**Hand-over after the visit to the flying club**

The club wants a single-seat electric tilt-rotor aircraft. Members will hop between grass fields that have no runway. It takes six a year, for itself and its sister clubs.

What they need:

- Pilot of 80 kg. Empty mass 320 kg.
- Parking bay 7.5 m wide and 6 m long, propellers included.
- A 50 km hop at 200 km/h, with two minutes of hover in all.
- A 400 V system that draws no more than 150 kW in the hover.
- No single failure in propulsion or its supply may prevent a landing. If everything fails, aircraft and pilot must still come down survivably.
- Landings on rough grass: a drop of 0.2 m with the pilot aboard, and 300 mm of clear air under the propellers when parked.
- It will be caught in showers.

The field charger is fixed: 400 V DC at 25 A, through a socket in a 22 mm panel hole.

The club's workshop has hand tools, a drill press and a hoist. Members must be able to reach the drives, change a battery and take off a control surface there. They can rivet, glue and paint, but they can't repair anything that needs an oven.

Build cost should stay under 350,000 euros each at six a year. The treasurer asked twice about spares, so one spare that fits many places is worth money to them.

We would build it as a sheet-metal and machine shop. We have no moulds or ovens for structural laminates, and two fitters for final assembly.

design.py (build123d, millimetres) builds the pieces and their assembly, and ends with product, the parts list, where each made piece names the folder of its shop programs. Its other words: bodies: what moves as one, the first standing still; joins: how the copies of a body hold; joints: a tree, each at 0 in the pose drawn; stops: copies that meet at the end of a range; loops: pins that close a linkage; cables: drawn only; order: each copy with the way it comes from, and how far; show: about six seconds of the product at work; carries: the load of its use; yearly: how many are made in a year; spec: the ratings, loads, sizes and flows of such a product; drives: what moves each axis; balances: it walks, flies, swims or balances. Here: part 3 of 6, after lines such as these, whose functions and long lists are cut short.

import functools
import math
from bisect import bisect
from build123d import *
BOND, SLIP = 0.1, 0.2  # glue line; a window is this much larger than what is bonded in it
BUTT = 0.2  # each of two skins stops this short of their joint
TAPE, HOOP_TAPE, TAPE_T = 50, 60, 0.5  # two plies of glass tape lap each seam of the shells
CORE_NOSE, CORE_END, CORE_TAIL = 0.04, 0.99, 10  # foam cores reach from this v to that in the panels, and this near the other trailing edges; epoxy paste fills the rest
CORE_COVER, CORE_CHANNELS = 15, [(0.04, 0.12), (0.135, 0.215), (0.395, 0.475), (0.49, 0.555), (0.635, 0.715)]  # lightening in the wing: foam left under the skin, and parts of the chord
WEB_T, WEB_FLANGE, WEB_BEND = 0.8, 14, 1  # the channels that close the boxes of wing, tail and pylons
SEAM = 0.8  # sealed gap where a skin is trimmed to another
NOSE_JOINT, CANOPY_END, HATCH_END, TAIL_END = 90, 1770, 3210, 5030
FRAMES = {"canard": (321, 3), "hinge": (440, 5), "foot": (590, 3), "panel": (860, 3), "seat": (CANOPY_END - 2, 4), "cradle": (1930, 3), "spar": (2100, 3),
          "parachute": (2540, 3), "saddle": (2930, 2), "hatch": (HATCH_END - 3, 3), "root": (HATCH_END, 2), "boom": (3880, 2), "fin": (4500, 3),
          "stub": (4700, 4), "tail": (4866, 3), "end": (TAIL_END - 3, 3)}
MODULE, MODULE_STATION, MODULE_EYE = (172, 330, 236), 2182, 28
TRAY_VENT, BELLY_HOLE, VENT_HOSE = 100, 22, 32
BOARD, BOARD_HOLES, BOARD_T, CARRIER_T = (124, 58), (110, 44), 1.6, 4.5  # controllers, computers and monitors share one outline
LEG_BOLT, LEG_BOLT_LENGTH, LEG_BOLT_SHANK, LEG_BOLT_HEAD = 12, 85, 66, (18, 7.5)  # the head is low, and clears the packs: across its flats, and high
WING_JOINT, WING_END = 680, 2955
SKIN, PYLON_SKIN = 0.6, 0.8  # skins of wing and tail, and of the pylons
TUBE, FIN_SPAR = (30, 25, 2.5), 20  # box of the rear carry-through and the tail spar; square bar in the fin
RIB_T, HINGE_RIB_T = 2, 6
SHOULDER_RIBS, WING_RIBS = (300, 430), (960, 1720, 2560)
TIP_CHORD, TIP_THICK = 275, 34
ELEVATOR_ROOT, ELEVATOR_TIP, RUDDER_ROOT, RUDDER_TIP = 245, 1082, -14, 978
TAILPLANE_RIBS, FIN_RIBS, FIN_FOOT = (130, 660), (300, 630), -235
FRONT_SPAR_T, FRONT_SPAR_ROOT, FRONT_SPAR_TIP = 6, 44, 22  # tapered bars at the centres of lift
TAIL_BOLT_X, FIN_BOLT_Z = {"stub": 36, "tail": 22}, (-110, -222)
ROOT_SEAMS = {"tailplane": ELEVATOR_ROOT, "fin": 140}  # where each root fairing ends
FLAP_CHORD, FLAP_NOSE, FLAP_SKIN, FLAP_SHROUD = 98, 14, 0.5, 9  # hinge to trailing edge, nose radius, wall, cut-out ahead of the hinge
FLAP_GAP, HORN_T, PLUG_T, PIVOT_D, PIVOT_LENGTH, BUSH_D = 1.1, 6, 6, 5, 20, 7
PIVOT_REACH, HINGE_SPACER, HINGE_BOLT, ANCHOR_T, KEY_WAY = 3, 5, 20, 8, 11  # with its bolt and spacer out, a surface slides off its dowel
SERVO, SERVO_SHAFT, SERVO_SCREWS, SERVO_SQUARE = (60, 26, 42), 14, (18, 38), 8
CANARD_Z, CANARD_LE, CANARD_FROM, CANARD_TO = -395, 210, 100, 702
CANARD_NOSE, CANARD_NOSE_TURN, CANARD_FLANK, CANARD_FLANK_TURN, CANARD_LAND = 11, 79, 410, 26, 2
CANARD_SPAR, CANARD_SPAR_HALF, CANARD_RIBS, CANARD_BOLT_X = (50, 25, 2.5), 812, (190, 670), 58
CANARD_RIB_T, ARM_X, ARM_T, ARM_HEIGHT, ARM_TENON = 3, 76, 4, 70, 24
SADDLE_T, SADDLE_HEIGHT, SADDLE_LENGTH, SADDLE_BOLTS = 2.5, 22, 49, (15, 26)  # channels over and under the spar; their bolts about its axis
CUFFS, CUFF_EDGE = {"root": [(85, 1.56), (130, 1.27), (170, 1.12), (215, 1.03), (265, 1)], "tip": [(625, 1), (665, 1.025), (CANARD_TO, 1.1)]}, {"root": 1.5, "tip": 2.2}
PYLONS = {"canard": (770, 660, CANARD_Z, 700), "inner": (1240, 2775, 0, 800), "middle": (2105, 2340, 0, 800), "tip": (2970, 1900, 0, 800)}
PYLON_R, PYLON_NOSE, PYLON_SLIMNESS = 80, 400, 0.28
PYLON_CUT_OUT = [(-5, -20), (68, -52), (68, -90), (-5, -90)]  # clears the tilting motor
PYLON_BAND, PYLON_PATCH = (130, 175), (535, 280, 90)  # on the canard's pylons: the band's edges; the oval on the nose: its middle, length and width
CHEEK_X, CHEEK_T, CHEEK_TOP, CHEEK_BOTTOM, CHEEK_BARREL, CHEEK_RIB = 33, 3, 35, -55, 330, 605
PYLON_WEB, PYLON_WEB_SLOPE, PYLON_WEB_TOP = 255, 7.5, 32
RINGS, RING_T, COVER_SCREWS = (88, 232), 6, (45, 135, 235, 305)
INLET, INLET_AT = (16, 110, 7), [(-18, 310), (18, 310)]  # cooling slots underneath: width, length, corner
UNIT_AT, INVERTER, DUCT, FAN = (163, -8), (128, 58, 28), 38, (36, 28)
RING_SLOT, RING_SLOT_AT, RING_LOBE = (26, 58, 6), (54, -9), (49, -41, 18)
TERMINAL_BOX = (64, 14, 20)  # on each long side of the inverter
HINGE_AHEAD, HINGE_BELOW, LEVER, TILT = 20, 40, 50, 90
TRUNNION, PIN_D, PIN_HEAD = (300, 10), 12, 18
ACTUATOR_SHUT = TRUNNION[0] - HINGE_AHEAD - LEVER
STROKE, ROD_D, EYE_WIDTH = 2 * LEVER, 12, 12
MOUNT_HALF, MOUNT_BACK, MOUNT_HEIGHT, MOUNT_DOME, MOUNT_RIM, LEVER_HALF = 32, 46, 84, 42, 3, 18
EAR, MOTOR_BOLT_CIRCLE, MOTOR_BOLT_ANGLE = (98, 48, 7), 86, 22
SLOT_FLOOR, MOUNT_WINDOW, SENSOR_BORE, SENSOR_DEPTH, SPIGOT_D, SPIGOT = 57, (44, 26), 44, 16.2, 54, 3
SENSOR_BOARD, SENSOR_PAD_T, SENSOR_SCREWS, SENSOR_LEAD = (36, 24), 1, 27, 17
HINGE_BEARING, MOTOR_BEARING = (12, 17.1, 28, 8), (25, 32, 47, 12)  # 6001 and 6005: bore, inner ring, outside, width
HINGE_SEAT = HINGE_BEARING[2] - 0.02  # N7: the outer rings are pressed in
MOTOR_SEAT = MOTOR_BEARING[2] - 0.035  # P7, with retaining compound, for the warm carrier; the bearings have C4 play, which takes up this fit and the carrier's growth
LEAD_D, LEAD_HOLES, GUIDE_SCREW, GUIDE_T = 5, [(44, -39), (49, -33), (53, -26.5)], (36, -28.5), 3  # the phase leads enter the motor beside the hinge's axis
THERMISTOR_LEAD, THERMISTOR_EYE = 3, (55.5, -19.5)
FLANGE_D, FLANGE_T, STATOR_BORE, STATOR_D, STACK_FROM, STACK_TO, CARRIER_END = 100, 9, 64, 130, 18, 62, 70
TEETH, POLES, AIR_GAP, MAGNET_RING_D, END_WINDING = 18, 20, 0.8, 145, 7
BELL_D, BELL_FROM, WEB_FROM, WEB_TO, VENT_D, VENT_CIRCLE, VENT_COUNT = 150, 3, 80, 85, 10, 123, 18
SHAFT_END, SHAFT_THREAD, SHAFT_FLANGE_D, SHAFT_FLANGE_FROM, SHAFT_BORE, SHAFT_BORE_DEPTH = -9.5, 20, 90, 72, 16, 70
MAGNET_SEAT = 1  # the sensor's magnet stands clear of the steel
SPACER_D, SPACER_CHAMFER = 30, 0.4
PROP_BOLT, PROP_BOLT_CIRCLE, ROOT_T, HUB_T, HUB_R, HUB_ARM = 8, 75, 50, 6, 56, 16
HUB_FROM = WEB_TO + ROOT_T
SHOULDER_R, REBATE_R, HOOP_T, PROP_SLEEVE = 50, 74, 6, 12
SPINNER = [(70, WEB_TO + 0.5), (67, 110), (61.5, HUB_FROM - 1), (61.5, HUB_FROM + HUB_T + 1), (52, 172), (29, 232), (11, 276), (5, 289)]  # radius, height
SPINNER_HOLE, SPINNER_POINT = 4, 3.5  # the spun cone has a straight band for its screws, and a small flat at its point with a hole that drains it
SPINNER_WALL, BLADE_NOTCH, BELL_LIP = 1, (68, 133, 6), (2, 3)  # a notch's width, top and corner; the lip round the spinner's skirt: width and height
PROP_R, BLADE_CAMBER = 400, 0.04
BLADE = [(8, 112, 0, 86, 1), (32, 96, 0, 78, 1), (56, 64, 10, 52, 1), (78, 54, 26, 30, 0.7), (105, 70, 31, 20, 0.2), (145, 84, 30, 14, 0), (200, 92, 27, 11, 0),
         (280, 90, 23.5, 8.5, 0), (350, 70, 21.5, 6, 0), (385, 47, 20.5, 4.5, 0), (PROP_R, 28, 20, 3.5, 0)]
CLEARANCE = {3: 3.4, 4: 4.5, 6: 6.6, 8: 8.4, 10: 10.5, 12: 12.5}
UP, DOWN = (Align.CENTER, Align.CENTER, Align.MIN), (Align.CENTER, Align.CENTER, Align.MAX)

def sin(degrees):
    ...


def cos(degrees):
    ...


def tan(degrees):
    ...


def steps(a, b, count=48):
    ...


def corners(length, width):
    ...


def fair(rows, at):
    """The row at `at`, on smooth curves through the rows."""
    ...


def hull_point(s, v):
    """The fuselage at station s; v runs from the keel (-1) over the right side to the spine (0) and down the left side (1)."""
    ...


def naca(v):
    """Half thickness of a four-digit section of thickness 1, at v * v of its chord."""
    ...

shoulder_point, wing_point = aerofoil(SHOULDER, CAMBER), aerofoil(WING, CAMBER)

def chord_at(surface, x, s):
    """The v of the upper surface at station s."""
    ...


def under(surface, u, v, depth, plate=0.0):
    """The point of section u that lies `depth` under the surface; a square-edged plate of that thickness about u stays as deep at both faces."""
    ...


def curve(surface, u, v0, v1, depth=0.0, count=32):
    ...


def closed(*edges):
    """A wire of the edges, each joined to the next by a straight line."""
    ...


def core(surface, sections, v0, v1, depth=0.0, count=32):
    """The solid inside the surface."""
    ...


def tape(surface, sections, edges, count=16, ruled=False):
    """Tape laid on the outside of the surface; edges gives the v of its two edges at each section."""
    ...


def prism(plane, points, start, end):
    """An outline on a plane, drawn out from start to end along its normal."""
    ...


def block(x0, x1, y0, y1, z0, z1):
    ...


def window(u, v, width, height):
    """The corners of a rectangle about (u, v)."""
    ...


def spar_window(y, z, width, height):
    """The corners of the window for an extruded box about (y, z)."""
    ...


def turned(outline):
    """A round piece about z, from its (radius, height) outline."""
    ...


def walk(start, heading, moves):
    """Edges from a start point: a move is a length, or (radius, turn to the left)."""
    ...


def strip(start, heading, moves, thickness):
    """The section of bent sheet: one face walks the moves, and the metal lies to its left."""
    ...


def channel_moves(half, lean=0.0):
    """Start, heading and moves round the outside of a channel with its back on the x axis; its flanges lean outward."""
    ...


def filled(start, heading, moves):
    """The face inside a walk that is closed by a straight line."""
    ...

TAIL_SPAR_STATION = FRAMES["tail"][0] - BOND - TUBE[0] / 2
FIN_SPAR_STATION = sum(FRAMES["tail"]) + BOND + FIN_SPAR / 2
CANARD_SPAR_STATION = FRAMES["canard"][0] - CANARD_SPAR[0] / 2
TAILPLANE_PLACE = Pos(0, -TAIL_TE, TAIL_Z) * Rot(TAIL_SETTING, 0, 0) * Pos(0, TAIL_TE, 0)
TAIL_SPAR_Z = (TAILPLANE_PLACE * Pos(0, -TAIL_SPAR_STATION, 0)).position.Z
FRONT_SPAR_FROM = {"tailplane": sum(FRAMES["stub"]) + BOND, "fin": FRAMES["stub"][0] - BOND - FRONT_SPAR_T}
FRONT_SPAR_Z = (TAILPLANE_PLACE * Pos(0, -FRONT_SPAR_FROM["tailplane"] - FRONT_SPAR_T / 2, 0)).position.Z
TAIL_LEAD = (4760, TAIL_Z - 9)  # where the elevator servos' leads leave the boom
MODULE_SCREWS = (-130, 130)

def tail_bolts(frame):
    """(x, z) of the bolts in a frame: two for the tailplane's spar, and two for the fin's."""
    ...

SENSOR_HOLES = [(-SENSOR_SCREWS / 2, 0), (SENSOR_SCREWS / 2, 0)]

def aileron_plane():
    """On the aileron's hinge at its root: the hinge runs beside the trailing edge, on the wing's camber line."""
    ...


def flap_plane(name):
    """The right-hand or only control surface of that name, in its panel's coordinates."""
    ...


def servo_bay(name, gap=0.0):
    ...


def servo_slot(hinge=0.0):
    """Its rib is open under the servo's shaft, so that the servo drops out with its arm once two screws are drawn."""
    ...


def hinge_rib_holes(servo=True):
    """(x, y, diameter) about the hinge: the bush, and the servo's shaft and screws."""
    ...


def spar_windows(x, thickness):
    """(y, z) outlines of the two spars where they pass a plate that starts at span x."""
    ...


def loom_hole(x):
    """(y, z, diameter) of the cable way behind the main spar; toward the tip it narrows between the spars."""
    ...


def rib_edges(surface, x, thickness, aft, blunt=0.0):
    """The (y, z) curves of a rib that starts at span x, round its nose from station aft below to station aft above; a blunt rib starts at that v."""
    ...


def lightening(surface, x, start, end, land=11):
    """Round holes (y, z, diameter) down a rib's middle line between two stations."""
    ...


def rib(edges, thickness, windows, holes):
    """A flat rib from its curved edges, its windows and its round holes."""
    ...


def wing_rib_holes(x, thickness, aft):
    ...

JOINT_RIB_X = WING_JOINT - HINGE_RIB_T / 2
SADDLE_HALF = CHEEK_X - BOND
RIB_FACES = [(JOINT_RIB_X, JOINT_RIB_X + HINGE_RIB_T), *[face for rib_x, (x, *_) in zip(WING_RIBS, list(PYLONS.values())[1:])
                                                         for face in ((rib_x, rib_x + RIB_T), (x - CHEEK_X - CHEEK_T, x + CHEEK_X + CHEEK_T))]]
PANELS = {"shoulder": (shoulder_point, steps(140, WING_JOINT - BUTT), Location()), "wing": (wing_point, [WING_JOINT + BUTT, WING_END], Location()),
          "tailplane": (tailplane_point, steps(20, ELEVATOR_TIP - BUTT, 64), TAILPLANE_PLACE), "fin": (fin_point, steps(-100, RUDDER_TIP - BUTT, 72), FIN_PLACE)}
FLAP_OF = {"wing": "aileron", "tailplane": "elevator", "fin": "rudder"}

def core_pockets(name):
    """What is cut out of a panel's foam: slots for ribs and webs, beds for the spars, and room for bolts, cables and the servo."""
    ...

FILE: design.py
@functools.cache
def make_core(name, upper):
    """The set of rigid foam blocks between a panel's chord plane and one skin. Bonded to the skin, the spars and the other set, they keep the skin from buckling."""
    surface, way = PANELS[name][0], 1 if upper else -1
    start, end = {"shoulder": (SHOULDER_RIBS[0] + 1, JOINT_RIB_X - BOND), "wing": (WING_JOINT + 1, RIB_FACES[-1][0] + 1),
                  "tailplane": (TAILPLANE_RIBS[0] + RIB_T + BOND, tip_rib_span("tailplane") - BOND), "fin": (RUDDER_ROOT + 2 * BOND, tip_rib_span("fin") - BOND)}[name]

    def section(x):
        face = curve(surface, x, way * CORE_NOSE, way * CORE_END, SKIN + BOND)
        base = [((face @ 0).Y, BOND / 2)]
        for channel in CORE_CHANNELS if name in ("shoulder", "wing") else ():
            front, rear = ((p.Y, max(way * p.Z - CORE_COVER, 2)) for p in (surface(x, way * math.sqrt(part)) for part in channel))
            base += [(front[0], BOND / 2), front, rear, (rear[0], BOND / 2)]
        points = [face @ 0, *[(x, y, way * depth) for y, depth in (*base, ((face @ 1).Y, BOND / 2))], face @ 1]
        return Wire([face, *Wire.make_polygon(points[::-1], close=False).edges()])

    with BuildPart() as piece:
        add(Solid.make_loft([section(x) for x in steps(start, end, 1 if name == "wing" else 24)]))
        for pocket in core_pockets(name):
            add(pocket, mode=Mode.SUBTRACT)
    return piece.part


# ================================================================ tail
def tail_spar_window(name):
    if name == "fin":
        return window(-FIN_SPAR_STATION, 0, FIN_SPAR + SLIP, FIN_SPAR + SLIP)
    outline = window(-TAIL_SPAR_STATION, TAIL_SPAR_Z, TUBE[0] + SLIP, TUBE[1] + SLIP)
    return [(p.Y, p.Z) for p in ((TAILPLANE_PLACE.inverse() * Pos(0, y, z)).position for y, z in outline)]


def front_spar_outline(name):
    """(span, half depth) along the front spar of the tailplane or the fin: parallel at the root, then tapering to just past the last rib."""
    start, taper, last = (0, TAILPLANE_RIBS[0], TAILPLANE_RIBS[1]) if name == "tailplane" else (FIN_FOOT, RUDDER_ROOT, FIN_RIBS[1])
    return [(start, FRONT_SPAR_ROOT / 2), (taper, FRONT_SPAR_ROOT / 2), (last + 10, FRONT_SPAR_TIP / 2)]


def front_spar_window(name, x):
    """In a rib that starts at span x; the taper stops the rib there."""
    _, (taper, root), (end, tip) = front_spar_outline(name)
    depth = 2 * (root + (tip - root) * max(x - taper, 0) / (end - taper))
    outline = window(-FRONT_SPAR_FROM[name] - FRONT_SPAR_T / 2, 0 if name == "fin" else FRONT_SPAR_Z, FRONT_SPAR_T + SLIP, depth + SLIP)
    return outline if name == "fin" else [(p.Y, p.Z) for p in ((TAILPLANE_PLACE.inverse() * Pos(0, y, z)).position for y, z in outline)]


def make_front_spar(name):
    """A flat bar as it stands on the stub frame: x across the aircraft, y up."""
    half = front_spar_outline(name)
    if name == "fin":
        outline, bolts = [(u, z) for z, u in half] + [(-u, z) for z, u in half[::-1]], tail_bolts("stub")[2:]
    else:
        top = [(-x, u) for x, u in half[:0:-1]] + half[1:]
        outline, bolts = [(x, FRONT_SPAR_Z - u) for x, u in top] + [(x, FRONT_SPAR_Z + u) for x, u in top[::-1]], tail_bolts("stub")[:2]
    with BuildPart() as spar:
        with BuildSketch():
            Polygon(*outline, align=None)
            with Locations(*bolts):
                Circle(CLEARANCE[6] / 2, mode=Mode.SUBTRACT)
        extrude(amount=FRONT_SPAR_T, dir=(0, 0, 1))
    return spar.part


def make_tail_rib(name, x):
    surface, front = PANELS[name][0], FRONT_SPAR_FROM[name]
    outline = tail_spar_window(name)
    holes = lightening(surface, x, -surface(x, 0).Y + 30, front - 12, 9)
    holes += [(-TAIL_LEAD[0], 0, 36)] if name == "tailplane" and x < ELEVATOR_ROOT else lightening(surface, x, front + FRONT_SPAR_T + 12, -outline[1][0] - 12, 9)
    return rib(rib_edges(surface, x, RIB_T, -flap_plane(FLAP_OF[name]).origin.Y - FLAP_NOSE - 2, 0.1), RIB_T, [outline, front_spar_window(name, x)], holes)


def tip_rib_span(name):
    return (ELEVATOR_TIP if name == "tailplane" else RUDDER_TIP) - HINGE_RIB_T - BOND


def make_tip_rib(name):
    """Bonded on the tip plate; the skins end on it."""
    surface, x, outline = PANELS[name][0], tip_rib_span(name), tail_spar_window(name)
    edges = rib_edges(surface, x, HINGE_RIB_T, -flap_plane(FLAP_OF[name]).origin.Y - FLAP_NOSE - 2, 0.15)
    return rib(edges, HINGE_RIB_T, [outline], lightening(surface, x, -surface(x, 0).Y + 26, -outline[1][0] - 10, 6))


# A web closes each bay of the tail ahead of its control surface.
TAIL_BAYS = {name: list(zip([root, *[x + RIB_T for x in ribs]], [*ribs, tip_rib_span(name)]))
             for name, root, ribs in (("tailplane", ELEVATOR_ROOT, TAILPLANE_RIBS[1:]), ("fin", RUDDER_ROOT, FIN_RIBS))}


def tail_web_sizes(name, bay):
    surface, back = PANELS[name][0], flap_plane(FLAP_OF[name]).origin.Y + FLAP_NOSE + 2
    start, end = TAIL_BAYS[name][bay][0] + SLIP, TAIL_BAYS[name][bay][1] - SLIP

    def room(x, ahead):
        return under(surface, x, chord_at(surface, x, -back - ahead), SKIN + BOND).Z

    lean = round(math.degrees(math.atan(sum(room(x, WEB_FLANGE) - room(x, 0) for x in (start, end)) / 2 / WEB_FLANGE)))
    halves = [min(room(x, ahead) - ahead * tan(lean) for ahead in (0, WEB_FLANGE)) for x in steps(start, end, 12)]
    waist = max(straight - half for straight, half in zip(steps(halves[0], halves[-1], 12), halves))
    return Plane((start, back, 0), x_dir=(1, 0, 0), z_dir=(0, 1, 0)).location, round(end - start, 1), [round(half - waist, 1) for half in (halves[0], halves[-1])], lean, []


def make_tail_hinge_rib(name):
    """The rib at the root of the elevator or rudder, with its bush and its servo."""
    surface, hinge = PANELS[name][0], flap_plane(FLAP_OF[name]).origin
    x = hinge.X - HINGE_RIB_T
    holes = [(hinge.Y + u, v, d) for u, v, d in hinge_rib_holes()] + lightening(surface, x, -surface(x, 0.3).Y + 12, FRONT_SPAR_FROM[name] - 12, 10)
    windows = [tail_spar_window(name), front_spar_window(name, x), servo_slot(hinge.Y)]
    return rib(rib_edges(surface, x, HINGE_RIB_T, -hinge.Y + FLAP_CHORD - 28, 0.3), HINGE_RIB_T, windows, holes)


def make_tail_tape(name):
    """Laps the skins of the right tailplane or the fin along the leading edge, and runs aft round the end of the root fairing; below, it stops at the elevator servo's cover."""
    surface, sections, _ = PANELS[name]
    start, end, seam = 104 if name == "tailplane" else -26, sections[-1] - 1, ROOT_SEAMS[name]
    aft = flap_plane(FLAP_OF[name]).origin.Y + FLAP_SHROUD + 2
    inner, outer = ([surface(x, 0) - Vector(0, 0.4 * TAPE) for x in steps(a, b, 16)] for a, b in ((start, seam - TAPE / 2), (seam + TAPE / 2, end)))
    edges = [Edge.make_spline([(p.X, p.Y) for p in points]) for points in (inner, outer)]
    plan = closed(edges[0], Edge.make_line((seam - TAPE / 2, aft), (seam + TAPE / 2, aft)), edges[1], Edge.make_line((end, 0), (start, 0)))
    with BuildPart() as piece:
        add(tape(surface, sections, lambda u: (-0.96, 0.96), 64))
        add(Solid.extrude(Pos(0, 0, -100) * Face(plan), (0, 0, 200)), mode=Mode.INTERSECT)
        if name == "tailplane":
            add(block(seam - TAPE, seam + TAPE, servo_bay("elevator", 2)[0][1], aft - 5, -100, 0), mode=Mode.SUBTRACT)
    return piece.part


def tip_outline():
    """Half the section at the tips of tailplane and fin, about the hinge."""
    return [(TIP_CHORD * (1 - v * v) - FLAP_CHORD, TIP_THICK * naca(v) + v * v * (SKIN + BUTT)) for v in steps(0, 0.99, 20)]


def make_tip_plate(name):
    """Closes the tailplane or the fin on the end of its spar, and carries the outer bush."""
    upper, hinge = tip_outline(), flap_plane(FLAP_OF[name]).origin
    edge = Edge.make_spline([(x, -y) for x, y in upper[:0:-1]] + upper, parameters=list(range(2 * len(upper) - 1)))
    return rib([edge], HINGE_RIB_T, [[(y - hinge.Y, z) for y, z in tail_spar_window(name)]], hinge_rib_holes(False))


def make_tip_cap():
    with BuildPart() as cap:
        with BuildSketch():
            with BuildLine():
                side = Edge.make_spline(tip_outline(), parameters=list(range(21)))
                add(side)
                Polyline(side @ 1, ((side @ 1).X, 0), side @ 0)
            make_face()
        revolve(axis=Axis.X, revolution_arc=180)
        Cylinder(KEY_WAY / 2, TIP_THICK, align=UP, mode=Mode.SUBTRACT)  # for the hinge bolt
    return cap.part


FIN_SPAR_TOP = RUDDER_TIP + HINGE_RIB_T - 0.5


def make_fin_spar():
    with BuildPart() as spar:
        with BuildSketch(Plane.YZ.offset(FIN_FOOT)):
            Rectangle(FIN_SPAR, FIN_SPAR)
        extrude(amount=FIN_SPAR_TOP - FIN_FOOT)
        with Locations(*[Plane.XZ * Pos(z, 0) for z in FIN_BOLT_Z]):
            Cylinder(CLEARANCE[6] / 2, FIN_SPAR, mode=Mode.SUBTRACT)
    return spar.part


# ================================================================ canard
def canard_moves(depth=0.0, short=0.0):
    """Start, heading and moves round the canard's (y, z) section, `depth` under its outside."""
    half = walk((-CANARD_LE, 0), 90, [(CANARD_NOSE, CANARD_NOSE_TURN), CANARD_LAND, (CANARD_FLANK, CANARD_FLANK_TURN)])[-1] @ 1
    lean = CANARD_NOSE_TURN + CANARD_FLANK_TURN - 90
    tail = (half.Y - SKIN - BUTT / 2) / sin(lean) - short
    start = Vector(half.X - tail * cos(lean), tail * sin(lean) - half.Y) + Vector(sin(lean), cos(lean)) * depth
    flank = (CANARD_FLANK - depth, CANARD_FLANK_TURN)
    return start, -lean, [tail, flank, CANARD_LAND, (CANARD_NOSE - depth, 2 * CANARD_NOSE_TURN), CANARD_LAND, flank, tail]


def canard_section(depth):
    return filled(*canard_moves(depth, 9 if depth > 0 else depth))


def make_canard_skin():
    with BuildPart() as piece:
        extrude(strip(*canard_moves(), SKIN), CANARD_TO - CANARD_FROM, dir=(0, 0, 1))
    return piece.part


CANARD_LOOM = 245  # station of the cable way ahead of the spar


def canard_spar_window(ahead=0.0):
    return spar_window(ahead - CANARD_SPAR_STATION, 0, *CANARD_SPAR[:2])


def make_canard_rib():
    with BuildPart() as piece:
        with BuildSketch():
            add(canard_section(SKIN + 0.1))
            Polygon(*canard_spar_window(), align=None, mode=Mode.SUBTRACT)
            with Locations((-CANARD_LOOM, 0)):
                SlotOverall(34, 18, mode=Mode.SUBTRACT)
        extrude(amount=CANARD_RIB_T, dir=(0, 0, 1))
    return piece.part


def make_canard_core():
    """Fills the canard between its ribs, and stops just short of its trailing edge."""
    with BuildPart() as piece:
        with BuildSketch():
            add(filled(*canard_moves(SKIN + BOND, CORE_TAIL)))
            Polygon(*window(-CANARD_SPAR_STATION, 0, CANARD_SPAR[0] + SLIP, CANARD_SPAR[1] + SLIP), align=None, mode=Mode.SUBTRACT)
            with Locations((-CANARD_LOOM, 0)):
                SlotOverall(34, 18, mode=Mode.SUBTRACT)
        extrude(amount=CANARD_RIBS[1] - CANARD_RIBS[0] - CANARD_RIB_T - SLIP, dir=(0, 0, 1))
    return piece.part


SADDLE_SEAT = CANARD_SPAR[1] / 2 + BOND
SADDLE_HOLES = corners(2 * SADDLE_BOLTS[0], 2 * SADDLE_BOLTS[1])


def saddle_moves():
    side, bend = SADDLE_HEIGHT - 2 * SADDLE_T, (2 * SADDLE_T, 90)
    return (-SADDLE_HALF, SADDLE_HEIGHT), -90, [side, bend, 2 * (SADDLE_HALF - bend[0]), bend, side]


def make_spar_saddle():
    """Its back on y = 0. Two are bonded and bolted over and under the canard's spar, and their flanges to a pylon's cheeks or to an arm, so that no cut edge carries the rotor's torque."""
    with BuildPart() as saddle:
        extrude(strip(*saddle_moves(), SADDLE_T), SADDLE_LENGTH / 2, both=True)
        with Locations(Plane.XZ, *[Plane.YZ * Pos(SADDLE_BOLTS[1] - SADDLE_SEAT, k * SADDLE_BOLTS[0]) for k in (1, -1)]):
            Cylinder(CLEARANCE[6] / 2, 3 * SADDLE_HALF, mode=Mode.SUBTRACT)
    return saddle.part


def make_canard_cuff(end):
    """A sleeve on the right canard that flares into the nose or into the pylon, about the canard's chord plane."""
    edge = canard_section(-CUFF_EDGE[end])
    middle = edge.bounding_box().center()
    with BuildPart() as cuff:
        add(Solid.make_loft([Plane.YZ.offset(x) * scale(edge, size, about=middle, mode=Mode.PRIVATE).face().outer_wire() for x, size in CUFFS[end]]))
        add(Solid.extrude(Plane.YZ * canard_section(-1.5 * BOND), (CANARD_TO + 10, 0, 0)), mode=Mode.SUBTRACT)
        if end == "root":
            add(Pos(0, 0, -CANARD_Z) * core(hull_point, steps(NOSE_JOINT, 560, 12), -0.9, -0.1, -SEAM / 2), mode=Mode.SUBTRACT)
        else:
            x, station, _, length = PYLONS["canard"]
            barrel, nose = pylon_outline(length, -SEAM)
            plan = Face(Wire([barrel, nose, *Wire.make_polygon([nose @ 1, (0, 0), barrel @ 0], close=False).edges()]))
            add(Solid.extrude(Pos(x, -station, 100) * Rot(0, 180, 0) * plan, (0, 0, -200)), mode=Mode.SUBTRACT)
    return cuff.part


def make_canard_arm():
    """Takes the spar's torque back to the hinge frame."""
    front, shoulder, end = CANARD_SPAR_STATION - CANARD_SPAR[0] / 2 - 12, FRAMES["hinge"][0] - BOND, sum(FRAMES["hinge"])
    half = [(-front, ARM_HEIGHT / 2), (-sum(FRAMES["canard"]) - 10, ARM_HEIGHT / 2), (-shoulder, ARM_TENON / 2 + 5), (-shoulder, ARM_TENON / 2), (-end, ARM_TENON / 2)]
    with BuildPart() as arm:
        with BuildSketch():
            Polygon(*half, *[(y, -z) for y, z in half[::-1]], align=None)
            Polygon(*canard_spar_window(), align=None, mode=Mode.SUBTRACT)
            with Locations(*[(y - CANARD_SPAR_STATION, z) for y, z in SADDLE_HOLES]):
                Circle(CLEARANCE[6] / 2, mode=Mode.SUBTRACT)
        extrude(amount=ARM_T, dir=(0, 0, 1))
    return arm.part


# ================================================================ pylons
def pylon_outline(length, depth=0.0):
    """The barrel and the ogive nose of a pylon about y, `depth` under its outside."""
    nose = []
    for t in steps(0, 90, 18):
        slim = 1 - PYLON_SLIMNESS * sin(t) ** 4
        normal = Vector(PYLON_NOSE * cos(t), PYLON_R * sin(t) * (slim + 4 * PYLON_SLIMNESS * (sin(t) * cos(t)) ** 2)).normalized()
        nose.append(Vector(PYLON_R * cos(t) * slim, length - PYLON_NOSE * (1 - sin(t))) - normal * depth)
    return Edge.make_line((PYLON_R - depth, 0), nose[0]), Edge.make_spline(nose, [Vector(0, 1), Vector(-1, 0)])


def pylon_place(name, side=1):
    x, station, z, _ = PYLONS[name]
    return Pos(side * x, -station, z)


@functools.cache
def pylon_saddle(name):
    """The wing or canard where it enters a right-hand pylon, with a seam's gap round it."""
    x = PYLONS[name][0]
    if name == "canard":
        solid = Solid.extrude(Pos(x - 100, 0, CANARD_Z) * Plane.YZ.location * canard_section(-SEAM), (100, 0, 0))
    else:
        solid = core(wing_point, [x - 100, min(x + 100, WING_END + SEAM)], -1.002, 1.002, -SEAM, 64)
    return pylon_place(name).inverse() * solid


def cover_screws(upper):
    """Planes on a pylon's top or bottom, over its rings, their z pointing out."""
    ways = [Vector(cos(a), 0, sin(a)) for a in COVER_SCREWS if (a < 180) == upper]
    return [Plane(way * PYLON_R + Vector(0, y + RING_T / 2), z_dir=way) for y in RINGS for way in ways]


@functools.cache
def pylon_shell(name, way):
    """The upper (1) or lower (-1) half of a pylon, fitted round its wing."""
    length = PYLONS[name][3]
    (barrel, nose), (bore, hollow) = pylon_outline(length), pylon_outline(length, PYLON_SKIN)
    wall = Face(Wire([barrel, nose, Edge.make_line(nose @ 1, hollow @ 1), hollow, bore, Edge.make_line(bore @ 0, barrel @ 0)]))
    with BuildPart() as piece:
        add(Solid.revolve(wall, -180 * way, Axis.Y))
        add(block(-100, 100, -10, 900, way * BUTT, -way * 5), mode=Mode.SUBTRACT)
        add(pylon_saddle(name), mode=Mode.SUBTRACT)
    return piece.part


@functools.cache
def make_pylon_skin(name, upper):
    """Each half unscrews, and bares the inverter, the controller and the actuator."""
    with BuildPart() as piece:
        add(pylon_shell(name, 1 if upper else -1))
        if not upper:
            add(prism(Plane.YZ, PYLON_CUT_OUT, -100, 100), mode=Mode.SUBTRACT)
            with BuildSketch():
                with Locations(*INLET_AT):
                    RectangleRounded(*INLET)
            extrude(amount=-100, mode=Mode.SUBTRACT)
        with Locations(*cover_screws(upper)):
            Cylinder(CLEARANCE[3] / 2, 10, mode=Mode.SUBTRACT)
    return piece.part


def make_pylon_band():
    """Film tape round a canard pylon's barrel."""
    return ring(2 * (PYLON_R + BOND), 2 * (PYLON_R + BOND + TAPE_T), PYLON_BAND[1] - PYLON_BAND[0])


def make_pylon_patch():
    """The oval on top of a canard pylon's nose."""
    inner, outer = (pylon_outline(PYLONS["canard"][3], -lift)[1] for lift in (BOND, BOND + TAPE_T))
    with BuildPart() as patch:
        add(Solid.revolve(Face(closed(inner, outer.reversed())), -180, Axis.Y))
        with BuildSketch():
            with Locations((0, PYLON_PATCH[0])):
                Ellipse(PYLON_PATCH[2] / 2, PYLON_PATCH[1] / 2)
        extrude(amount=2 * PYLON_R, mode=Mode.INTERSECT)
    return patch.part


def cheek_span(name, outboard):
    return PYLONS[name][0] + (CHEEK_X if outboard else -CHEEK_X - CHEEK_T)


def unit_screws():
    return [(UNIT_AT[0] + u, UNIT_AT[1] + v) for u, v in corners(*BOARD_HOLES)]


@functools.cache
def make_cheek(name, outboard=False):
    """A side plate of a pylon, (y, z) about its motor face. In front it is a wing rib, or is threaded on the spars; behind it carries the tilt hinge."""
    x, station, boss = cheek_span(name, outboard), PYLONS[name][1], -CHEEK_BOTTOM - HINGE_BELOW
    holes = [(HINGE_AHEAD, -HINGE_BELOW, PIN_D), (*TRUNNION, PIN_D), *((u, v, 3) for u, v in unit_screws()), (UNIT_AT[0] - 24, UNIT_AT[1], 38), (UNIT_AT[0] + 24, UNIT_AT[1], 38)]
    with BuildPart() as cheek:
        with BuildSketch():
            with BuildLine():
                eye = CenterArc((HINGE_AHEAD, -HINGE_BELOW), boss, 135, 135)
                if name == "canard":
                    front = Polyline((CHEEK_BARREL, CHEEK_BOTTOM), (450, -40), (450, CHEEK_TOP), (CHEEK_BARREL, CHEEK_TOP))
                elif name == "tip" and outboard:
                    front = Polyline((CHEEK_BARREL, CHEEK_BOTTOM), (CHEEK_RIB, -22), (690, -22), (690, CHEEK_TOP - 2), (CHEEK_BARREL, CHEEK_TOP))
                else:
                    nose = Pos(station, 0) * rib_edges(wing_point, x, CHEEK_T, station - CHEEK_RIB)[0]
                    add(nose)
                    front = Wire([Line((CHEEK_BARREL, CHEEK_BOTTOM), nose @ 0).edge(), nose, Line(nose @ 1, (CHEEK_BARREL, CHEEK_TOP)).edge()])
                low, high = sorted((front @ 0, front @ 1), key=lambda p: p.Y)
                Line(eye @ 1, low)
                Polyline(high, ((eye @ 0).X + CHEEK_TOP - (eye @ 0).Y, CHEEK_TOP), eye @ 0)
            make_face()
            if name == "canard":
                Polygon(*canard_spar_window(station), align=None, mode=Mode.SUBTRACT)
                holes += [(station - CANARD_LOOM + 3, 0, 36), *((station - CANARD_SPAR_STATION + y, z, CLEARANCE[6]) for y, z in SADDLE_HOLES)]
            else:
                for outline in spar_windows(x, CHEEK_T):
                    Polygon(*[(y + station, z) for y, z in outline], align=None, mode=Mode.SUBTRACT)
                hinge = aileron_plane()
                bolt = hinge.origin + hinge.z_dir * ((x - hinge.origin.X) / hinge.z_dir.X)  # at the tip, a long key reaches the aileron's hinge bolt
                holes += [(365, -9, 44), (430, -5, 38), (round(bolt.Y + station), round(bolt.Z), 30) if name == "tip" else (490, -1, 30)]
                if name == "tip" and not outboard:
                    holes.append((loom_hole(x)[0] + station, *loom_hole(x)[1:]))
                elif name != "tip":
                    holes += [(y + station, z, d) for y, z, d in wing_rib_holes(x, CHEEK_T, station - CHEEK_RIB)]
            with Locations((285, -31)):
                SlotOverall(76, 26, mode=Mode.SUBTRACT)  # cable way
            for u, v, d in holes:
                with Locations((u, v)):
                    Circle(d / 2, mode=Mode.SUBTRACT)
        extrude(amount=CHEEK_T, dir=(0, 0, 1))
    return cheek.part


UNIT_X = CHEEK_X + CHEEK_T


def pylon_web_moves():
    return channel_moves(CHEEK_X - BOND)


def make_pylon_web():
    """A channel along x that is bonded between the cheeks, and sets their distance. One is the floor under the actuator; two more make a closed box from there to the wing."""
    with BuildPart() as web:
        extrude(Plane.YZ * strip(*pylon_web_moves(), WEB_T), PYLON_WEB, dir=(1, 0, 0))
    return web.part


RING_R = PYLON_R - PYLON_SKIN - 0.02


def ring_face():
    with BuildSketch() as outline:
        Circle(RING_R)
        Polygon(*window(0, (CHEEK_TOP + CHEEK_BOTTOM) / 2, 2 * UNIT_X + SLIP, CHEEK_TOP - CHEEK_BOTTOM + SLIP), align=None, mode=Mode.SUBTRACT)
        with Locations((0, 36)):
            Circle(30, mode=Mode.SUBTRACT)  # the actuator swings here
        with Locations(*[(k * RING_SLOT_AT[0], RING_SLOT_AT[1]) for k in (1, -1)]):
            RectangleRounded(*RING_SLOT, mode=Mode.SUBTRACT)  # ways for cables and cooling air
        with Locations(*[(k * RING_LOBE[0], RING_LOBE[1]) for k in (1, -1)]):
            Circle(RING_LOBE[2] / 2, mode=Mode.SUBTRACT)  # in line with the inverter's terminals
    return outline.face()


def make_pylon_ring():
    with BuildPart() as ring:
        extrude(ring_face(), RING_T, dir=(0, 0, 1))
        with Locations(*[Rot(0, 0, a) * Pos(RING_R, 0, RING_T / 2) * Rot(0, 90, 0) for a in COVER_SCREWS]):
            Cylinder(1.5, 8, align=DOWN, mode=Mode.SUBTRACT)
    return ring.part


def pin_outline():
    """Under its head on z = 0, with a groove for a DIN 471 circlip."""
    r, grip = PIN_D / 2 - 0.01, 2 * UNIT_X + 0.1
    return [(0, 3), (PIN_HEAD / 2 - 0.5, 3), (PIN_HEAD / 2, 2.5), (PIN_HEAD / 2, 0), (r, 0), (r, -grip), (5.75, -grip), (5.75, -grip - 1.3), (r, -grip - 1.3),
            (r, -grip - 3.5), (r - 0.8, -grip - 4.3), (0, -grip - 4.3)]


def make_hinge_pin():
    return turned(pin_outline())


# ================================================================ motor mount, motor and propeller
HINGE = (-HINGE_BELOW, -HINGE_AHEAD)  # y and z on the motor
LEVER_PIN = (HINGE[0] + LEVER, HINGE[1] - LEVER)
SLOT_HALF = EYE_WIDTH / 2 + 0.2
MOTOR_BOLTS = corners(MOTOR_BOLT_CIRCLE * cos(MOTOR_BOLT_ANGLE), MOTOR_BOLT_CIRCLE * sin(MOTOR_BOLT_ANGLE))
PROP_BOLTS = [(PROP_BOLT_CIRCLE / 2 * cos(a), PROP_BOLT_CIRCLE / 2 * sin(a)) for a in range(30, 390, 60)]
GUIDE_SCREWS = [(k * GUIDE_SCREW[0], GUIDE_SCREW[1]) for k in (1, -1)]  # one for a right pylon, one for a left
HUB_ARMS = (60, 180, 300)
HUB_REACH = SPINNER[2][0] - SPINNER_WALL - 0.1
SPINNER_SCREWS = [Rot(0, 0, a) * Pos(SPINNER[2][0], 0, HUB_FROM + HUB_T / 2) * Rot(0, 90, 0) for a in HUB_ARMS]
VENTS = [(VENT_CIRCLE / 2 * cos(a), VENT_CIRCLE / 2 * sin(a)) for a in steps(0, 360, VENT_COUNT)[:-1]]  # outside the hoop
WINDOW_AT = (14, -36)

def mount_profile():
    """(y, z): a boss round the hinge, a slope up to the lever, and a dome down to the motor face."""
    nose = 14
    slope = (MOUNT_HEIGHT - HINGE_AHEAD * (1 + cos(45)) - nose * (1 - cos(45))) / sin(45)
    crown = MOUNT_BACK - MOUNT_DOME - (HINGE[0] - HINGE_AHEAD * sin(45) + slope * cos(45) + nose * sin(45))
    return filled((HINGE[0], 0), 180, [(HINGE_AHEAD, 135), slope, (nose, 45), crown, (MOUNT_DOME, 90), MOUNT_HEIGHT - MOUNT_DOME])


def mount_pocket():
    """The pocket in each side, inside the dome's rim."""
    left, floor, back, top = -19, -19, MOUNT_BACK - MOUNT_RIM, MOUNT_RIM - MOUNT_HEIGHT
    with BuildSketch() as pocket:
        Polygon((left, floor), (left, top + 15), (left + 15, top), (back, top), (back, floor), align=None)
        fillet(pocket.vertices().sort_by_distance((back, top))[0], MOUNT_DOME - MOUNT_RIM)
        fillet([v for v in pocket.vertices() if v.X < left + 16 or v.Y > floor - 1], 7)
    return pocket.face()


def mount_window():
    with BuildSketch() as opening:
        with Locations(WINDOW_AT):
            RectangleRounded(*MOUNT_WINDOW, 8)
    return opening.face()


def make_motor_mount():
    seat, width = HINGE_SEAT, HINGE_BEARING[3]
    with BuildPart() as mount:
        extrude(Plane.YZ.offset(-MOUNT_HALF) * mount_profile(), 2 * MOUNT_HALF, dir=(1, 0, 0))
        Box(*EAR, align=DOWN)
        for k in (1, -1):
            extrude(Plane.YZ.offset(k * LEVER_HALF) * mount_pocket(), MOUNT_HALF - LEVER_HALF, dir=(k, 0, 0), mode=Mode.SUBTRACT)
            with Locations(Plane((k * MOUNT_HALF, *HINGE), z_dir=(k, 0, 0))):
                Cylinder(seat / 2, width, align=DOWN, mode=Mode.SUBTRACT)
                Cone(seat / 2, seat / 2 + 0.4, 0.4, align=DOWN, mode=Mode.SUBTRACT)
        extrude(Plane.YZ.offset(-LEVER_HALF) * mount_window(), 2 * LEVER_HALF, dir=(1, 0, 0), mode=Mode.SUBTRACT)
        with Locations(Plane((0, *HINGE), z_dir=(1, 0, 0))):
            Cylinder(12, 2 * MOUNT_HALF, mode=Mode.SUBTRACT)
        with Locations((0, 0, -SLOT_FLOOR)):
            Box(2 * SLOT_HALF, 200, 50, align=DOWN, mode=Mode.SUBTRACT)
        with Locations(Plane((0, *LEVER_PIN), z_dir=(1, 0, 0))):
            Cylinder(4, LEVER_HALF, align=UP, mode=Mode.SUBTRACT)  # shoulder screw ISO 7379 8 x 25
            Cylinder(3, LEVER_HALF, align=DOWN, mode=Mode.SUBTRACT)
        Cylinder(SPIGOT_D / 2, SPIGOT + 0.3, align=DOWN, mode=Mode.SUBTRACT)
        Cylinder(SENSOR_BORE / 2, SENSOR_DEPTH, align=DOWN, mode=Mode.SUBTRACT)
        with Locations(*MOTOR_BOLTS):
            Cylinder(CLEARANCE[6] / 2, EAR[2], align=DOWN, mode=Mode.SUBTRACT)
        with Locations(*SENSOR_HOLES):
            Cylinder(1.5, -WINDOW_AT[1], align=DOWN, mode=Mode.SUBTRACT)
        with Locations((0, SENSOR_LEAD)):
            Cylinder(4, -WINDOW_AT[1], align=DOWN, mode=Mode.SUBTRACT)
    return mount.part


def carrier_outline():
    """Outside and bore of the stator's carrier, each from the mount's end."""
    seat, width = MOTOR_SEAT / 2, MOTOR_BEARING[3]
    spigot, stator = SPIGOT_D / 2 - 0.02, STATOR_BORE / 2 - 0.03
    outside = [(spigot - 0.5, -SPIGOT), (spigot, 0.5 - SPIGOT), (spigot, 0), (FLANGE_D / 2, 0), (FLANGE_D / 2, FLANGE_T), (stator + 3, FLANGE_T), (stator + 3, STACK_FROM),
               (stator, STACK_FROM), (stator, CARRIER_END - 1), (stator - 1, CARRIER_END)]
    bore = [(seat + 0.5, -SPIGOT), (seat, 0.5 - SPIGOT), (seat, width - SPIGOT), (seat - 2.5, width - SPIGOT), (seat - 2.5, CARRIER_END - width), (seat, CARRIER_END - width),
            (seat, CARRIER_END - 0.5), (seat + 0.5, CARRIER_END)]
    return outside, bore


def make_stator_carrier():
    outside, bore = carrier_outline()
    with BuildPart() as carrier:
        add(turned(outside + bore[::-1]))
        with Locations(*MOTOR_BOLTS):
            Cylinder(3, FLANGE_T, align=UP, mode=Mode.SUBTRACT)
        with Locations(*GUIDE_SCREWS):
            Cylinder(1.5, FLANGE_T, align=UP, mode=Mode.SUBTRACT)
    return carrier.part


def make_lead_guide():
    """Screwed on the carrier's flange, against the mount's side. The phase leads and the thermistors' are tied in its eyes, so that they bend at the hinge and not at the winding."""
    inner, top = MOUNT_HALF + 0.2, -EAR[1] / 2 - 0.2
    (first_x, first_y), _, (last_x, last_y) = LEAD_HOLES
    end, ear = THERMISTOR_EYE[1] + 4.5, EAR[0] / 2 + 0.2
    with BuildPart() as guide:
        with BuildSketch():
            Polygon((inner, top), (inner, first_y + 2), (first_x + 2, first_y - 7), (last_x + 7, last_y), (last_x + 7, end), (ear, end), (ear, top), align=None)
            with Locations(THERMISTOR_EYE):
                Circle(THERMISTOR_LEAD / 2 + 0.1, mode=Mode.SUBTRACT)
            with Locations(*LEAD_HOLES):
                Circle(LEAD_D / 2 + 0.1, mode=Mode.SUBTRACT)
            with Locations(GUIDE_SCREW):
                Circle(CLEARANCE[3] / 2, mode=Mode.SUBTRACT)
        extrude(amount=GUIDE_T, dir=(0, 0, 1))
    return guide.part


SPACER_FROM, SPACER_TO, SPACER_BORE = MOTOR_BEARING[3] - SPIGOT, CARRIER_END - MOTOR_BEARING[3], MOTOR_BEARING[0] + 0.1


def make_bearing_spacer():
    """The shaft's nut clamps it between the inner rings, so that no clamping force goes through the balls."""
    inner, outer, lead = SPACER_BORE / 2, SPACER_D / 2, SPACER_CHAMFER
    return turned([(inner + lead, SPACER_FROM), (outer, SPACER_FROM), (outer, SPACER_TO), (inner + lead, SPACER_TO), (inner, SPACER_TO - lead), (inner, SPACER_FROM + lead)])


def shaft_outline():
    """From the sensor's end: thread M20 x 1, its relief, the two journals, the flange and the propeller's spigot."""
    r, thread, top = MOTOR_BEARING[0] / 2 + 0.005, SHAFT_THREAD / 2, HUB_FROM + HUB_T
    return [(thread - 0.8, SHAFT_END), (thread, SHAFT_END + 0.8), (thread, -3.5), (thread - 0.8, -3.5), (thread - 0.8, -1.5), (r - 0.5, -1.5), (r, -1), (r, CARRIER_END),
            (r + 3, CARRIER_END), (r + 3, SHAFT_FLANGE_FROM), (SHAFT_FLANGE_D / 2, SHAFT_FLANGE_FROM), (SHAFT_FLANGE_D / 2, WEB_FROM), (r - 0.025, WEB_FROM),
            (r - 0.025, top - 1), (r - 1.025, top)]


def make_motor_shaft():
    top = HUB_FROM + HUB_T
    with BuildPart() as shaft:
        add(turned([(0, SHAFT_END), *shaft_outline(), (0, top)]))
        with Locations((0, 0, SHAFT_END)):
            Cylinder(3.05, MAGNET_SEAT, align=UP, mode=Mode.SUBTRACT)  # the angle sensor's magnet
        with Locations((0, 0, top)):
            Cylinder(SHAFT_BORE / 2, SHAFT_BORE_DEPTH, align=DOWN, mode=Mode.SUBTRACT)
        with Locations(*[(x, y, SHAFT_FLANGE_FROM) for x, y in PROP_BOLTS]):
            Cylinder(PROP_BOLT / 2, WEB_FROM - SHAFT_FLANGE_FROM, align=UP, mode=Mode.SUBTRACT)
    return shaft.part


def bell_outline():
    """Outside and inside of the bell, each from its mouth. Its lip holds the spinner's skirt in against its own pull."""
    r, seat, bore = BELL_D / 2, MAGNET_RING_D / 2 + 0.03, MOTOR_BEARING[0] / 2
    lip, top = SPINNER[0][0] + 0.2, WEB_TO + BELL_LIP[1]
    outside = [(r - 0.4, BELL_FROM), (r, BELL_FROM + 0.4), (r, STACK_TO), (lip + BELL_LIP[0], top)]
    inside = [(seat + 0.6, BELL_FROM), (seat, BELL_FROM + 0.6), (seat, STACK_TO), (seat - 2, STACK_TO), (seat - 2.5, WEB_FROM - 3), (seat - 5.5, WEB_FROM), (bore, WEB_FROM), (bore, WEB_TO),
              (lip, WEB_TO), (lip, top)]
    return outside, inside


def make_bell():
    outside, inside = bell_outline()
    with BuildPart() as bell:
        add(turned(outside + inside[::-1]))
        for places, d in ((PROP_BOLTS, CLEARANCE[PROP_BOLT]), (VENTS, VENT_D)):
            with Locations(*[(x, y, WEB_TO) for x, y in places]):
                Cylinder(d / 2, WEB_TO - WEB_FROM, align=DOWN, mode=Mode.SUBTRACT)
    return bell.part


def blade_point(r, turn):
    """The blade at radius r, along x; turn runs once round the section from its trailing edge. It leads toward +y and blows toward +z."""
    _, chord, angle, thick, roundness = fair(BLADE, r)
    roundness = min(max(roundness, 0), 1)
    c = (1 + cos(turn)) / 2
    half = thick * sin(turn) / 2 * (roundness + (1 - roundness) * (1.42 - 1.05 * c))
    u, w = chord * (0.5 - c), half - (1 - roundness) * 4 * BLADE_CAMBER * chord * c * (1 - c)
    return Vector(r, u * cos(angle) + w * sin(angle), w * cos(angle) - u * sin(angle))


def blade_root_outline():
    """A third of the hub, round the shaft's spigot, running out past the tip."""
    inner, gap = MOTOR_BEARING[0] / 2 + 0.5, 0.5
    near, far = (Vector(reach, -gap).rotate(Axis.Z, 60) for reach in (inner / cos(60) - gap * tan(60), 90))
    return [(near.X, -near.Y), (far.X, -far.Y), (PROP_R + 5, -far.Y), (PROP_R + 5, far.Y), (far.X, far.Y), (near.X, near.Y)]


def blade_loft():
    radii = [*steps(BLADE[0][0], 128, 12), *steps(150, 360, 7), 375, 388, PROP_R]
    return Solid.make_loft([Wire([Edge.make_spline([blade_point(r, t) for t in steps(0, 360, 24)[:-1]], periodic=True, parameters=list(range(25)))]) for r in radii])


def make_blade(hand=1):
    """hand 1 turns right-handed about z; -1 is its mirror image."""
    with BuildPart() as blade:
        add(blade_loft())
        add(prism(Plane.XY, blade_root_outline(), -ROOT_T / 2, ROOT_T / 2), mode=Mode.INTERSECT)
        with Locations(PROP_BOLTS[0], PROP_BOLTS[-1]):
            Cylinder(PROP_SLEEVE / 2 + BOND, ROOT_T, mode=Mode.SUBTRACT)
        with Locations((0, 0, ROOT_T / 2 - HOOP_T), (0, 0, -ROOT_T / 2 - HOOP_T)):
            add(ring(2 * SHOULDER_R, 2 * REBATE_R, 2 * HOOP_T), mode=Mode.SUBTRACT)
        if hand < 0:
            mirror(about=Plane.XZ, mode=Mode.REPLACE)
    return blade.part


def make_root_hoop():
    """Bonded round the shoulders of the three blades, on each face."""
    return ring(2 * (SHOULDER_R + BOND), 2 * HUB_R, HOOP_T)


def make_hub_plate():
    """Clamps the blades' sleeves on the bell, so that no preload goes through the wood; its arms carry the spinner."""
    with BuildPart() as plate:
        with BuildSketch():
            Circle(PROP_BOLT_CIRCLE / 2 + 11)
            with PolarLocations(HUB_REACH / 2, len(HUB_ARMS), HUB_ARMS[0]):
                Rectangle(HUB_REACH, HUB_ARM)
            Circle(HUB_REACH, mode=Mode.INTERSECT)
            Circle(MOTOR_BEARING[0] / 2 + 0.1, mode=Mode.SUBTRACT)
            with Locations(*PROP_BOLTS):
                Circle(CLEARANCE[PROP_BOLT] / 2, mode=Mode.SUBTRACT)
        extrude(amount=HUB_T)
        with Locations(*[Rot(0, 0, a) * Pos(HUB_REACH, 0, HUB_T / 2) * Rot(0, 90, 0) for a in HUB_ARMS]):
            Cylinder(1.5, 10, align=DOWN, mode=Mode.SUBTRACT)
    return plate.part


def spinner_section(depth=0):
    """Half the solid that lies that deep under the outside: skirt, band, cone and point."""
    points = [(r - depth, z) for r, z in SPINNER[:-1]] + [(SPINNER[-1][0] - 0.65 * depth, SPINNER[-1][1] - depth)]
    with BuildSketch(mode=Mode.PRIVATE) as section:
        with BuildLine():
            Spline(*points[:3])
            Line(*points[2:4])
            Spline(*points[3:])
            Polyline(points[-1], (0, points[-1][1]), (0, points[0][1]), points[0])
        make_face()
        fillet(section.vertices().sort_by_distance(points[-1])[0], SPINNER_POINT - depth)
    return section.sketch.face()


def make_spinner():
    base, (width, top, corner) = SPINNER[0][1], BLADE_NOTCH
    with BuildPart() as spinner:
        for depth, mode in ((0, Mode.ADD), (SPINNER_WALL, Mode.SUBTRACT)):
            revolve(Plane.XZ * spinner_section(depth), Axis.Z, mode=mode)
        for a in range(0, 360, 120):
            with BuildSketch(Plane.YZ.rotated((0, 0, a))):
                with Locations((0, base)):
                    RectangleRounded(width, 2 * (top - base), corner)
            extrude(amount=BELL_D / 2, mode=Mode.SUBTRACT)
        with Locations(*SPINNER_SCREWS):
            Cylinder(CLEARANCE[3] / 2, 6, mode=Mode.SUBTRACT)
        with Locations((0, 0, SPINNER[-1][1])):
            Cylinder(SPINNER_HOLE / 2, 6, mode=Mode.SUBTRACT)
    return spinner.part


# ================================================================ bought parts
@functools.cache
def make_socket_screw(d, length):
    """ISO 4762."""
    head = {3: 5.5, 4: 7, 6: 10, 8: 13, 10: 16, 12: 18}[d]
    with BuildPart() as screw:
        Cylinder(head / 2, d, align=UP)
        Cylinder(d / 2, length, align=DOWN)
        with BuildSketch(Plane.XY.offset(d)):
            RegularPolygon({3: 2.5, 4: 3, 6: 5, 8: 6, 10: 8, 12: 10}[d] / 2, 6, major_radius=False)
        extrude(amount=-0.55 * d, mode=Mode.SUBTRACT)
    return screw.part


@functools.cache
def make_button_screw(d, length):
    """ISO 7380."""
    return turned([(0, -length), (d / 2, -length), (d / 2, 0), (0.95 * d, 0), (0.95 * d, 0.08 * d), (0.8 * d, 0.3 * d), (0.4 * d, 0.55 * d), (0.3 * d, 0.55 * d), (0.3 * d, 0.2 * d), (0, 0.2 * d)])


def make_leg_bolt():
    flats, height = LEG_BOLT_HEAD
    with BuildPart() as bolt:
        with BuildSketch():
            RegularPolygon(flats / 2, 6, major_radius=False)
        extrude(amount=height)
        Cylinder(LEG_BOLT / 2, LEG_BOLT_LENGTH, align=DOWN)
    return bolt.part


@functools.cache
def make_lock_nut(d):
    """ISO 7040."""
    flats, height, top = {6: (10, 5.2, 7), 8: (13, 6.8, 9.2), 10: (16, 8.4, 11.4), 12: (18, 10.8, 14.4)}[d]
    with BuildPart() as nut:
        with BuildSketch():
            RegularPolygon(flats / 2, 6, major_radius=False)
        extrude(amount=height)
        Cylinder(0.45 * flats, top, align=UP)
        Cylinder(d / 2, top, align=UP, mode=Mode.SUBTRACT)
    return nut.part


SHOULDER_SCREWS = {5: (4, 8, 2, 9, 4), 8: (6, 11, 2.6, 13, 5.5)}  # thread, its length, its neck, head, head's height


@functools.cache
def make_shoulder_screw(d, length):
    thread, reach, neck, head, height = SHOULDER_SCREWS[d]
    with BuildPart() as screw:
        add(turned([(0, -reach), (thread / 2, -reach), (thread / 2, -neck), (0.37 * thread, -neck), (0.37 * thread, 0), (d / 2 - 0.01, 0), (d / 2 - 0.01, length), (head / 2, length),
                    (head / 2, length + height), (0, length + height)]))
        with BuildSketch(Plane.XY.offset(length + height)):
            RegularPolygon(d / 4, 6, major_radius=False)
        extrude(amount=-height / 2, mode=Mode.SUBTRACT)
    return screw.part


def ring(bore, outside, height):
    return turned([(bore / 2, 0), (outside / 2, 0), (outside / 2, height), (bore / 2, height)])


def make_inner_ring(size):
    return ring(size[0], size[1], size[3])


def make_outer_ring(size):
    """With the balls and seals."""
    _, inner, outside, width = size
    lip, near = outside / 2 - (outside - inner) / 5, inner / 2 + 0.05
    return turned([(near, 0.3), (lip, 0.3), (lip, 0), (outside / 2, 0), (outside / 2, width), (lip, width), (lip, width - 0.3), (near, width - 0.3)])


def make_circlip():
    """DIN 471 12 x 1."""
    with BuildPart() as clip:
        with BuildSketch():
            with Locations((0, 0.4)):
                Circle(7.4)
            with Locations((-2.4, -7), (2.4, -7)):
                Circle(1.8)
                Circle(0.85, mode=Mode.SUBTRACT)
            Circle(5.75, mode=Mode.SUBTRACT)
            Rectangle(1.4, 20, align=(Align.CENTER, Align.MAX), mode=Mode.SUBTRACT)
        extrude(amount=1)
    return clip.part


def make_shaft_nut():
    """KM 4."""
    with BuildPart() as nut:
        add(ring(SHAFT_THREAD, 32, 6))
        with PolarLocations(16, 4):
            Box(4, 4, 12, mode=Mode.SUBTRACT)
    return nut.part


def make_flanged_bush():
    return turned([(2.52, -4), (BUSH_D / 2, -4), (BUSH_D / 2, 0), (5.5, 0), (5.5, 1), (2.52, 1)])


def make_dowel():
    return turned([(0, 0), (PIVOT_D / 2, 0), (PIVOT_D / 2, PIVOT_LENGTH), (0, PIVOT_LENGTH)])


def make_magnet():
    return turned([(0, 0), (3, 0), (3, 3), (0, 3)])


def make_stator_stack():
    yoke, shoe = STATOR_BORE / 2 + 9, STATOR_D / 2 - 3
    with BuildPart() as stack:
        with BuildSketch(Plane.XY.offset(STACK_FROM)):
            Circle(STATOR_D / 2)
            Circle(shoe, mode=Mode.SUBTRACT)
            with PolarLocations(shoe, TEETH, 180 / TEETH):
                Rectangle(10, 3, mode=Mode.SUBTRACT)
            with PolarLocations((yoke + shoe) / 2, TEETH):
                Rectangle(shoe - yoke + 2, 8)
            Circle(yoke)
            Circle(STATOR_BORE / 2, mode=Mode.SUBTRACT)
        extrude(amount=STACK_TO - STACK_FROM)
    return stack.part


def make_stator_winding():
    """A coil round each tooth, joined by the ring that the phase leads leave from."""
    inner, outer, middle = STATOR_BORE / 2 + 9.5, STATOR_D / 2 - 4, (STACK_FROM + STACK_TO) / 2
    with BuildSketch(Plane.YZ.offset(inner)) as coil:
        with Locations((0, middle)):
            RectangleRounded(14, STACK_TO - STACK_FROM + 2 * END_WINDING - 2, 5)
            Rectangle(8.1, STACK_TO - STACK_FROM + 0.1, mode=Mode.SUBTRACT)
    with BuildPart() as winding:
        one = extrude(coil.sketch, outer - inner, mode=Mode.PRIVATE)
        with PolarLocations(0, TEETH):
            add(one)
        add(Pos(0, 0, STACK_FROM - END_WINDING) * ring(104, 120, 3))
    return winding.part


def make_magnet_ring():
    face = STATOR_D / 2 + AIR_GAP
    with BuildPart() as magnets:
        with BuildSketch(Plane.XY.offset(STACK_FROM)):
            Circle(MAGNET_RING_D / 2)
            Circle(face, mode=Mode.SUBTRACT)
            with PolarLocations(face, POLES):
                Rectangle(7, 3, mode=Mode.SUBTRACT)
        extrude(amount=STACK_TO - STACK_FROM)
    return magnets.part


def make_actuator_case():
    """Along z from its trunnion: brake and encoder, motor, then the ball screw's tube."""
    nose, floor = ACTUATOR_SHUT - 28, ACTUATOR_SHUT - STROKE - 44
    with BuildPart() as case:
        add(turned([(0, 7), (20, 7), (23, 10), (23, 32), (22, 32), (22, 34), (23, 34), (23, 92), (16, 102), (16, nose - 3), (13, nose), (ROD_D / 2 + 0.05, nose),
                    (ROD_D / 2 + 0.05, floor + STROKE + 8), (10.05, floor + STROKE + 8), (10.05, floor), (0, floor)]))
        Cylinder(11, 2 * CHEEK_X - 0.4, rotation=(0, 90, 0))
        Cylinder(PIN_D / 2 + 0.02, 2 * CHEEK_X, rotation=(0, 90, 0), mode=Mode.SUBTRACT)
    return case.part


def make_actuator_rod():
    """Along z, with its eye on the origin."""
    length = STROKE + 44
    with BuildPart() as rod:
        add(turned([(0, -length), (10, -length), (10, 8 - length), (ROD_D / 2, 8 - length), (ROD_D / 2, -12), (ROD_D / 2 - 1, -6), (0, -6)]))
        Cylinder(10, EYE_WIDTH, rotation=(0, 90, 0))
        Cylinder(4.02, EYE_WIDTH, rotation=(0, 90, 0), mode=Mode.SUBTRACT)
    return rod.part


FAN_SEAT = (INVERTER[0] / 2 - FAN[1], DUCT - FAN[0])


def make_inverter():
    """Its fan blows aft through a finned duct. The lower terminal box takes the supply and the motor's leads, and the upper one the signals' plugs."""
    length, width, height = INVERTER
    with BuildPart() as inverter:
        Box(length, width, height, align=UP)
        with Locations((0, 0, 2)):
            with GridLocations(0, width + TERMINAL_BOX[1], 1, 2):
                Box(*TERMINAL_BOX, align=UP)
        with BuildSketch(Plane.YZ):
            RectangleRounded(DUCT, DUCT, 3, align=(Align.CENTER, Align.MIN))
        extrude(amount=length / 2, both=True)
        with Locations((0, 0, DUCT - 1.5)):
            with GridLocations(0, 2.6, 1, 13):
                Box(length, 1.7, 27, align=DOWN, mode=Mode.SUBTRACT)  # between the fins
        add(block(FAN_SEAT[0], length, -DUCT / 2, DUCT / 2, FAN_SEAT[1], DUCT), mode=Mode.SUBTRACT)
        with Locations(*corners(*BOARD_HOLES)):
            Cylinder(CLEARANCE[3] / 2, 10, mode=Mode.SUBTRACT)
        with Locations(*[(x, y, 5) for x, y in corners(length - 16, width - 10)]):
            Box(16, 12, height, align=UP, mode=Mode.SUBTRACT)
    return inverter.part


def make_inverter_fan():
    size, depth = FAN
    with BuildPart() as fan:
        with BuildSketch(Plane.YZ.offset(FAN_SEAT[0])):
            with Locations((0, FAN_SEAT[1] + size / 2)):
                RectangleRounded(size, size, 3)
                Circle(size / 2 - 1, mode=Mode.SUBTRACT)
                Circle(size / 4)
                with PolarLocations(size / 4, 5, 18):
                    Rectangle(size / 2 - 1, 1)
        extrude(amount=depth)
    return fan.part


def make_servo_case():
    """Its face on z = 0, about its shaft."""
    length, width, depth = SERVO
    with BuildPart() as case:
        with BuildSketch():
            with Locations((length / 2 - SERVO_SHAFT, 0)):
                RectangleRounded(length, width, 3)
        extrude(amount=-depth)
        Cylinder(6.03, 12, align=DOWN, mode=Mode.SUBTRACT)
        with Locations((0, 0, -8)):
            Cylinder(8.05, 4, align=DOWN, mode=Mode.SUBTRACT)
        with Locations(*[(along, 0) for along in SERVO_SCREWS]):
            Cylinder(2, 9, align=DOWN, mode=Mode.SUBTRACT)
    return case.part


SERVO_SHOULDER = HINGE_RIB_T + FLAP_GAP


def make_servo_shaft():
    with BuildPart() as shaft:
        add(turned([(0, -11.95), (8, -11.95), (8, -8.05), (6, -8.05), (6, SERVO_SHOULDER), (0, SERVO_SHOULDER)]))
        with Locations((0, 0, SERVO_SHOULDER)):
            Box(SERVO_SQUARE, SERVO_SQUARE, HORN_T - 0.2, align=UP)
        with Locations((0, 0, SERVO_SHOULDER + HORN_T)):
            Cylinder(2, 11, align=DOWN, mode=Mode.SUBTRACT)
    return shaft.part


def housing(size, holes, thread, radius=6):
    """A unit's case on z = 0, with tapped holes in its underside."""
    with BuildPart() as case:
        with BuildSketch():
            RectangleRounded(size[0], size[1], radius)
        extrude(amount=size[2])
        with Locations(*holes):
            Cylinder(thread / 2, 2.5 * thread, align=UP, mode=Mode.SUBTRACT)
    return case.part


MODULE_POSTS = [(-50, -130), (50, -130)]


def make_battery_module():
    with BuildPart() as module:
        add(housing(MODULE, [(0, along) for along in MODULE_SCREWS], 8))
        with Locations(*[(k * MODULE[0] / 2, 0, MODULE[2] / 2) for k in (1, -1)]):
            with GridLocations(0, 24, 1, 13):
                Box(4, 4, MODULE[2] - 30, mode=Mode.SUBTRACT)
        with Locations((0, 0, MODULE[2])):
            with Locations(*MODULE_POSTS):
                Cylinder(12, 10, align=UP)
            with Locations(*corners(*BOARD_HOLES)):
                Cylinder(1.5, 8, align=DOWN, mode=Mode.SUBTRACT)
            with GridLocations(0, MODULE[1] / 2, 1, 2):
                Box(40, 6, MODULE_EYE, align=UP)  # lifting eyes
                with Locations(Plane.XZ * Pos(0, MODULE_EYE / 2)):
                    Cylinder(8, 6, mode=Mode.SUBTRACT)
        Cylinder(VENT_HOSE / 2, 15, align=UP, mode=Mode.SUBTRACT)  # the vent hose plugs in here, under a burst disc
    return module.part


POWER_OUTLETS, CHARGE_INLET = [(k * 105, y) for k in (1, -1) for y in (54, 18, -18, -54)], (0, -54)
CONVERTER_OUTLET, CONVERTER_SOCKETS, SOCKET_HEIGHT = (55, -54), [(0, 42), (0, -42)], 12  # all face up, with the hatch's depth over them for their plugs
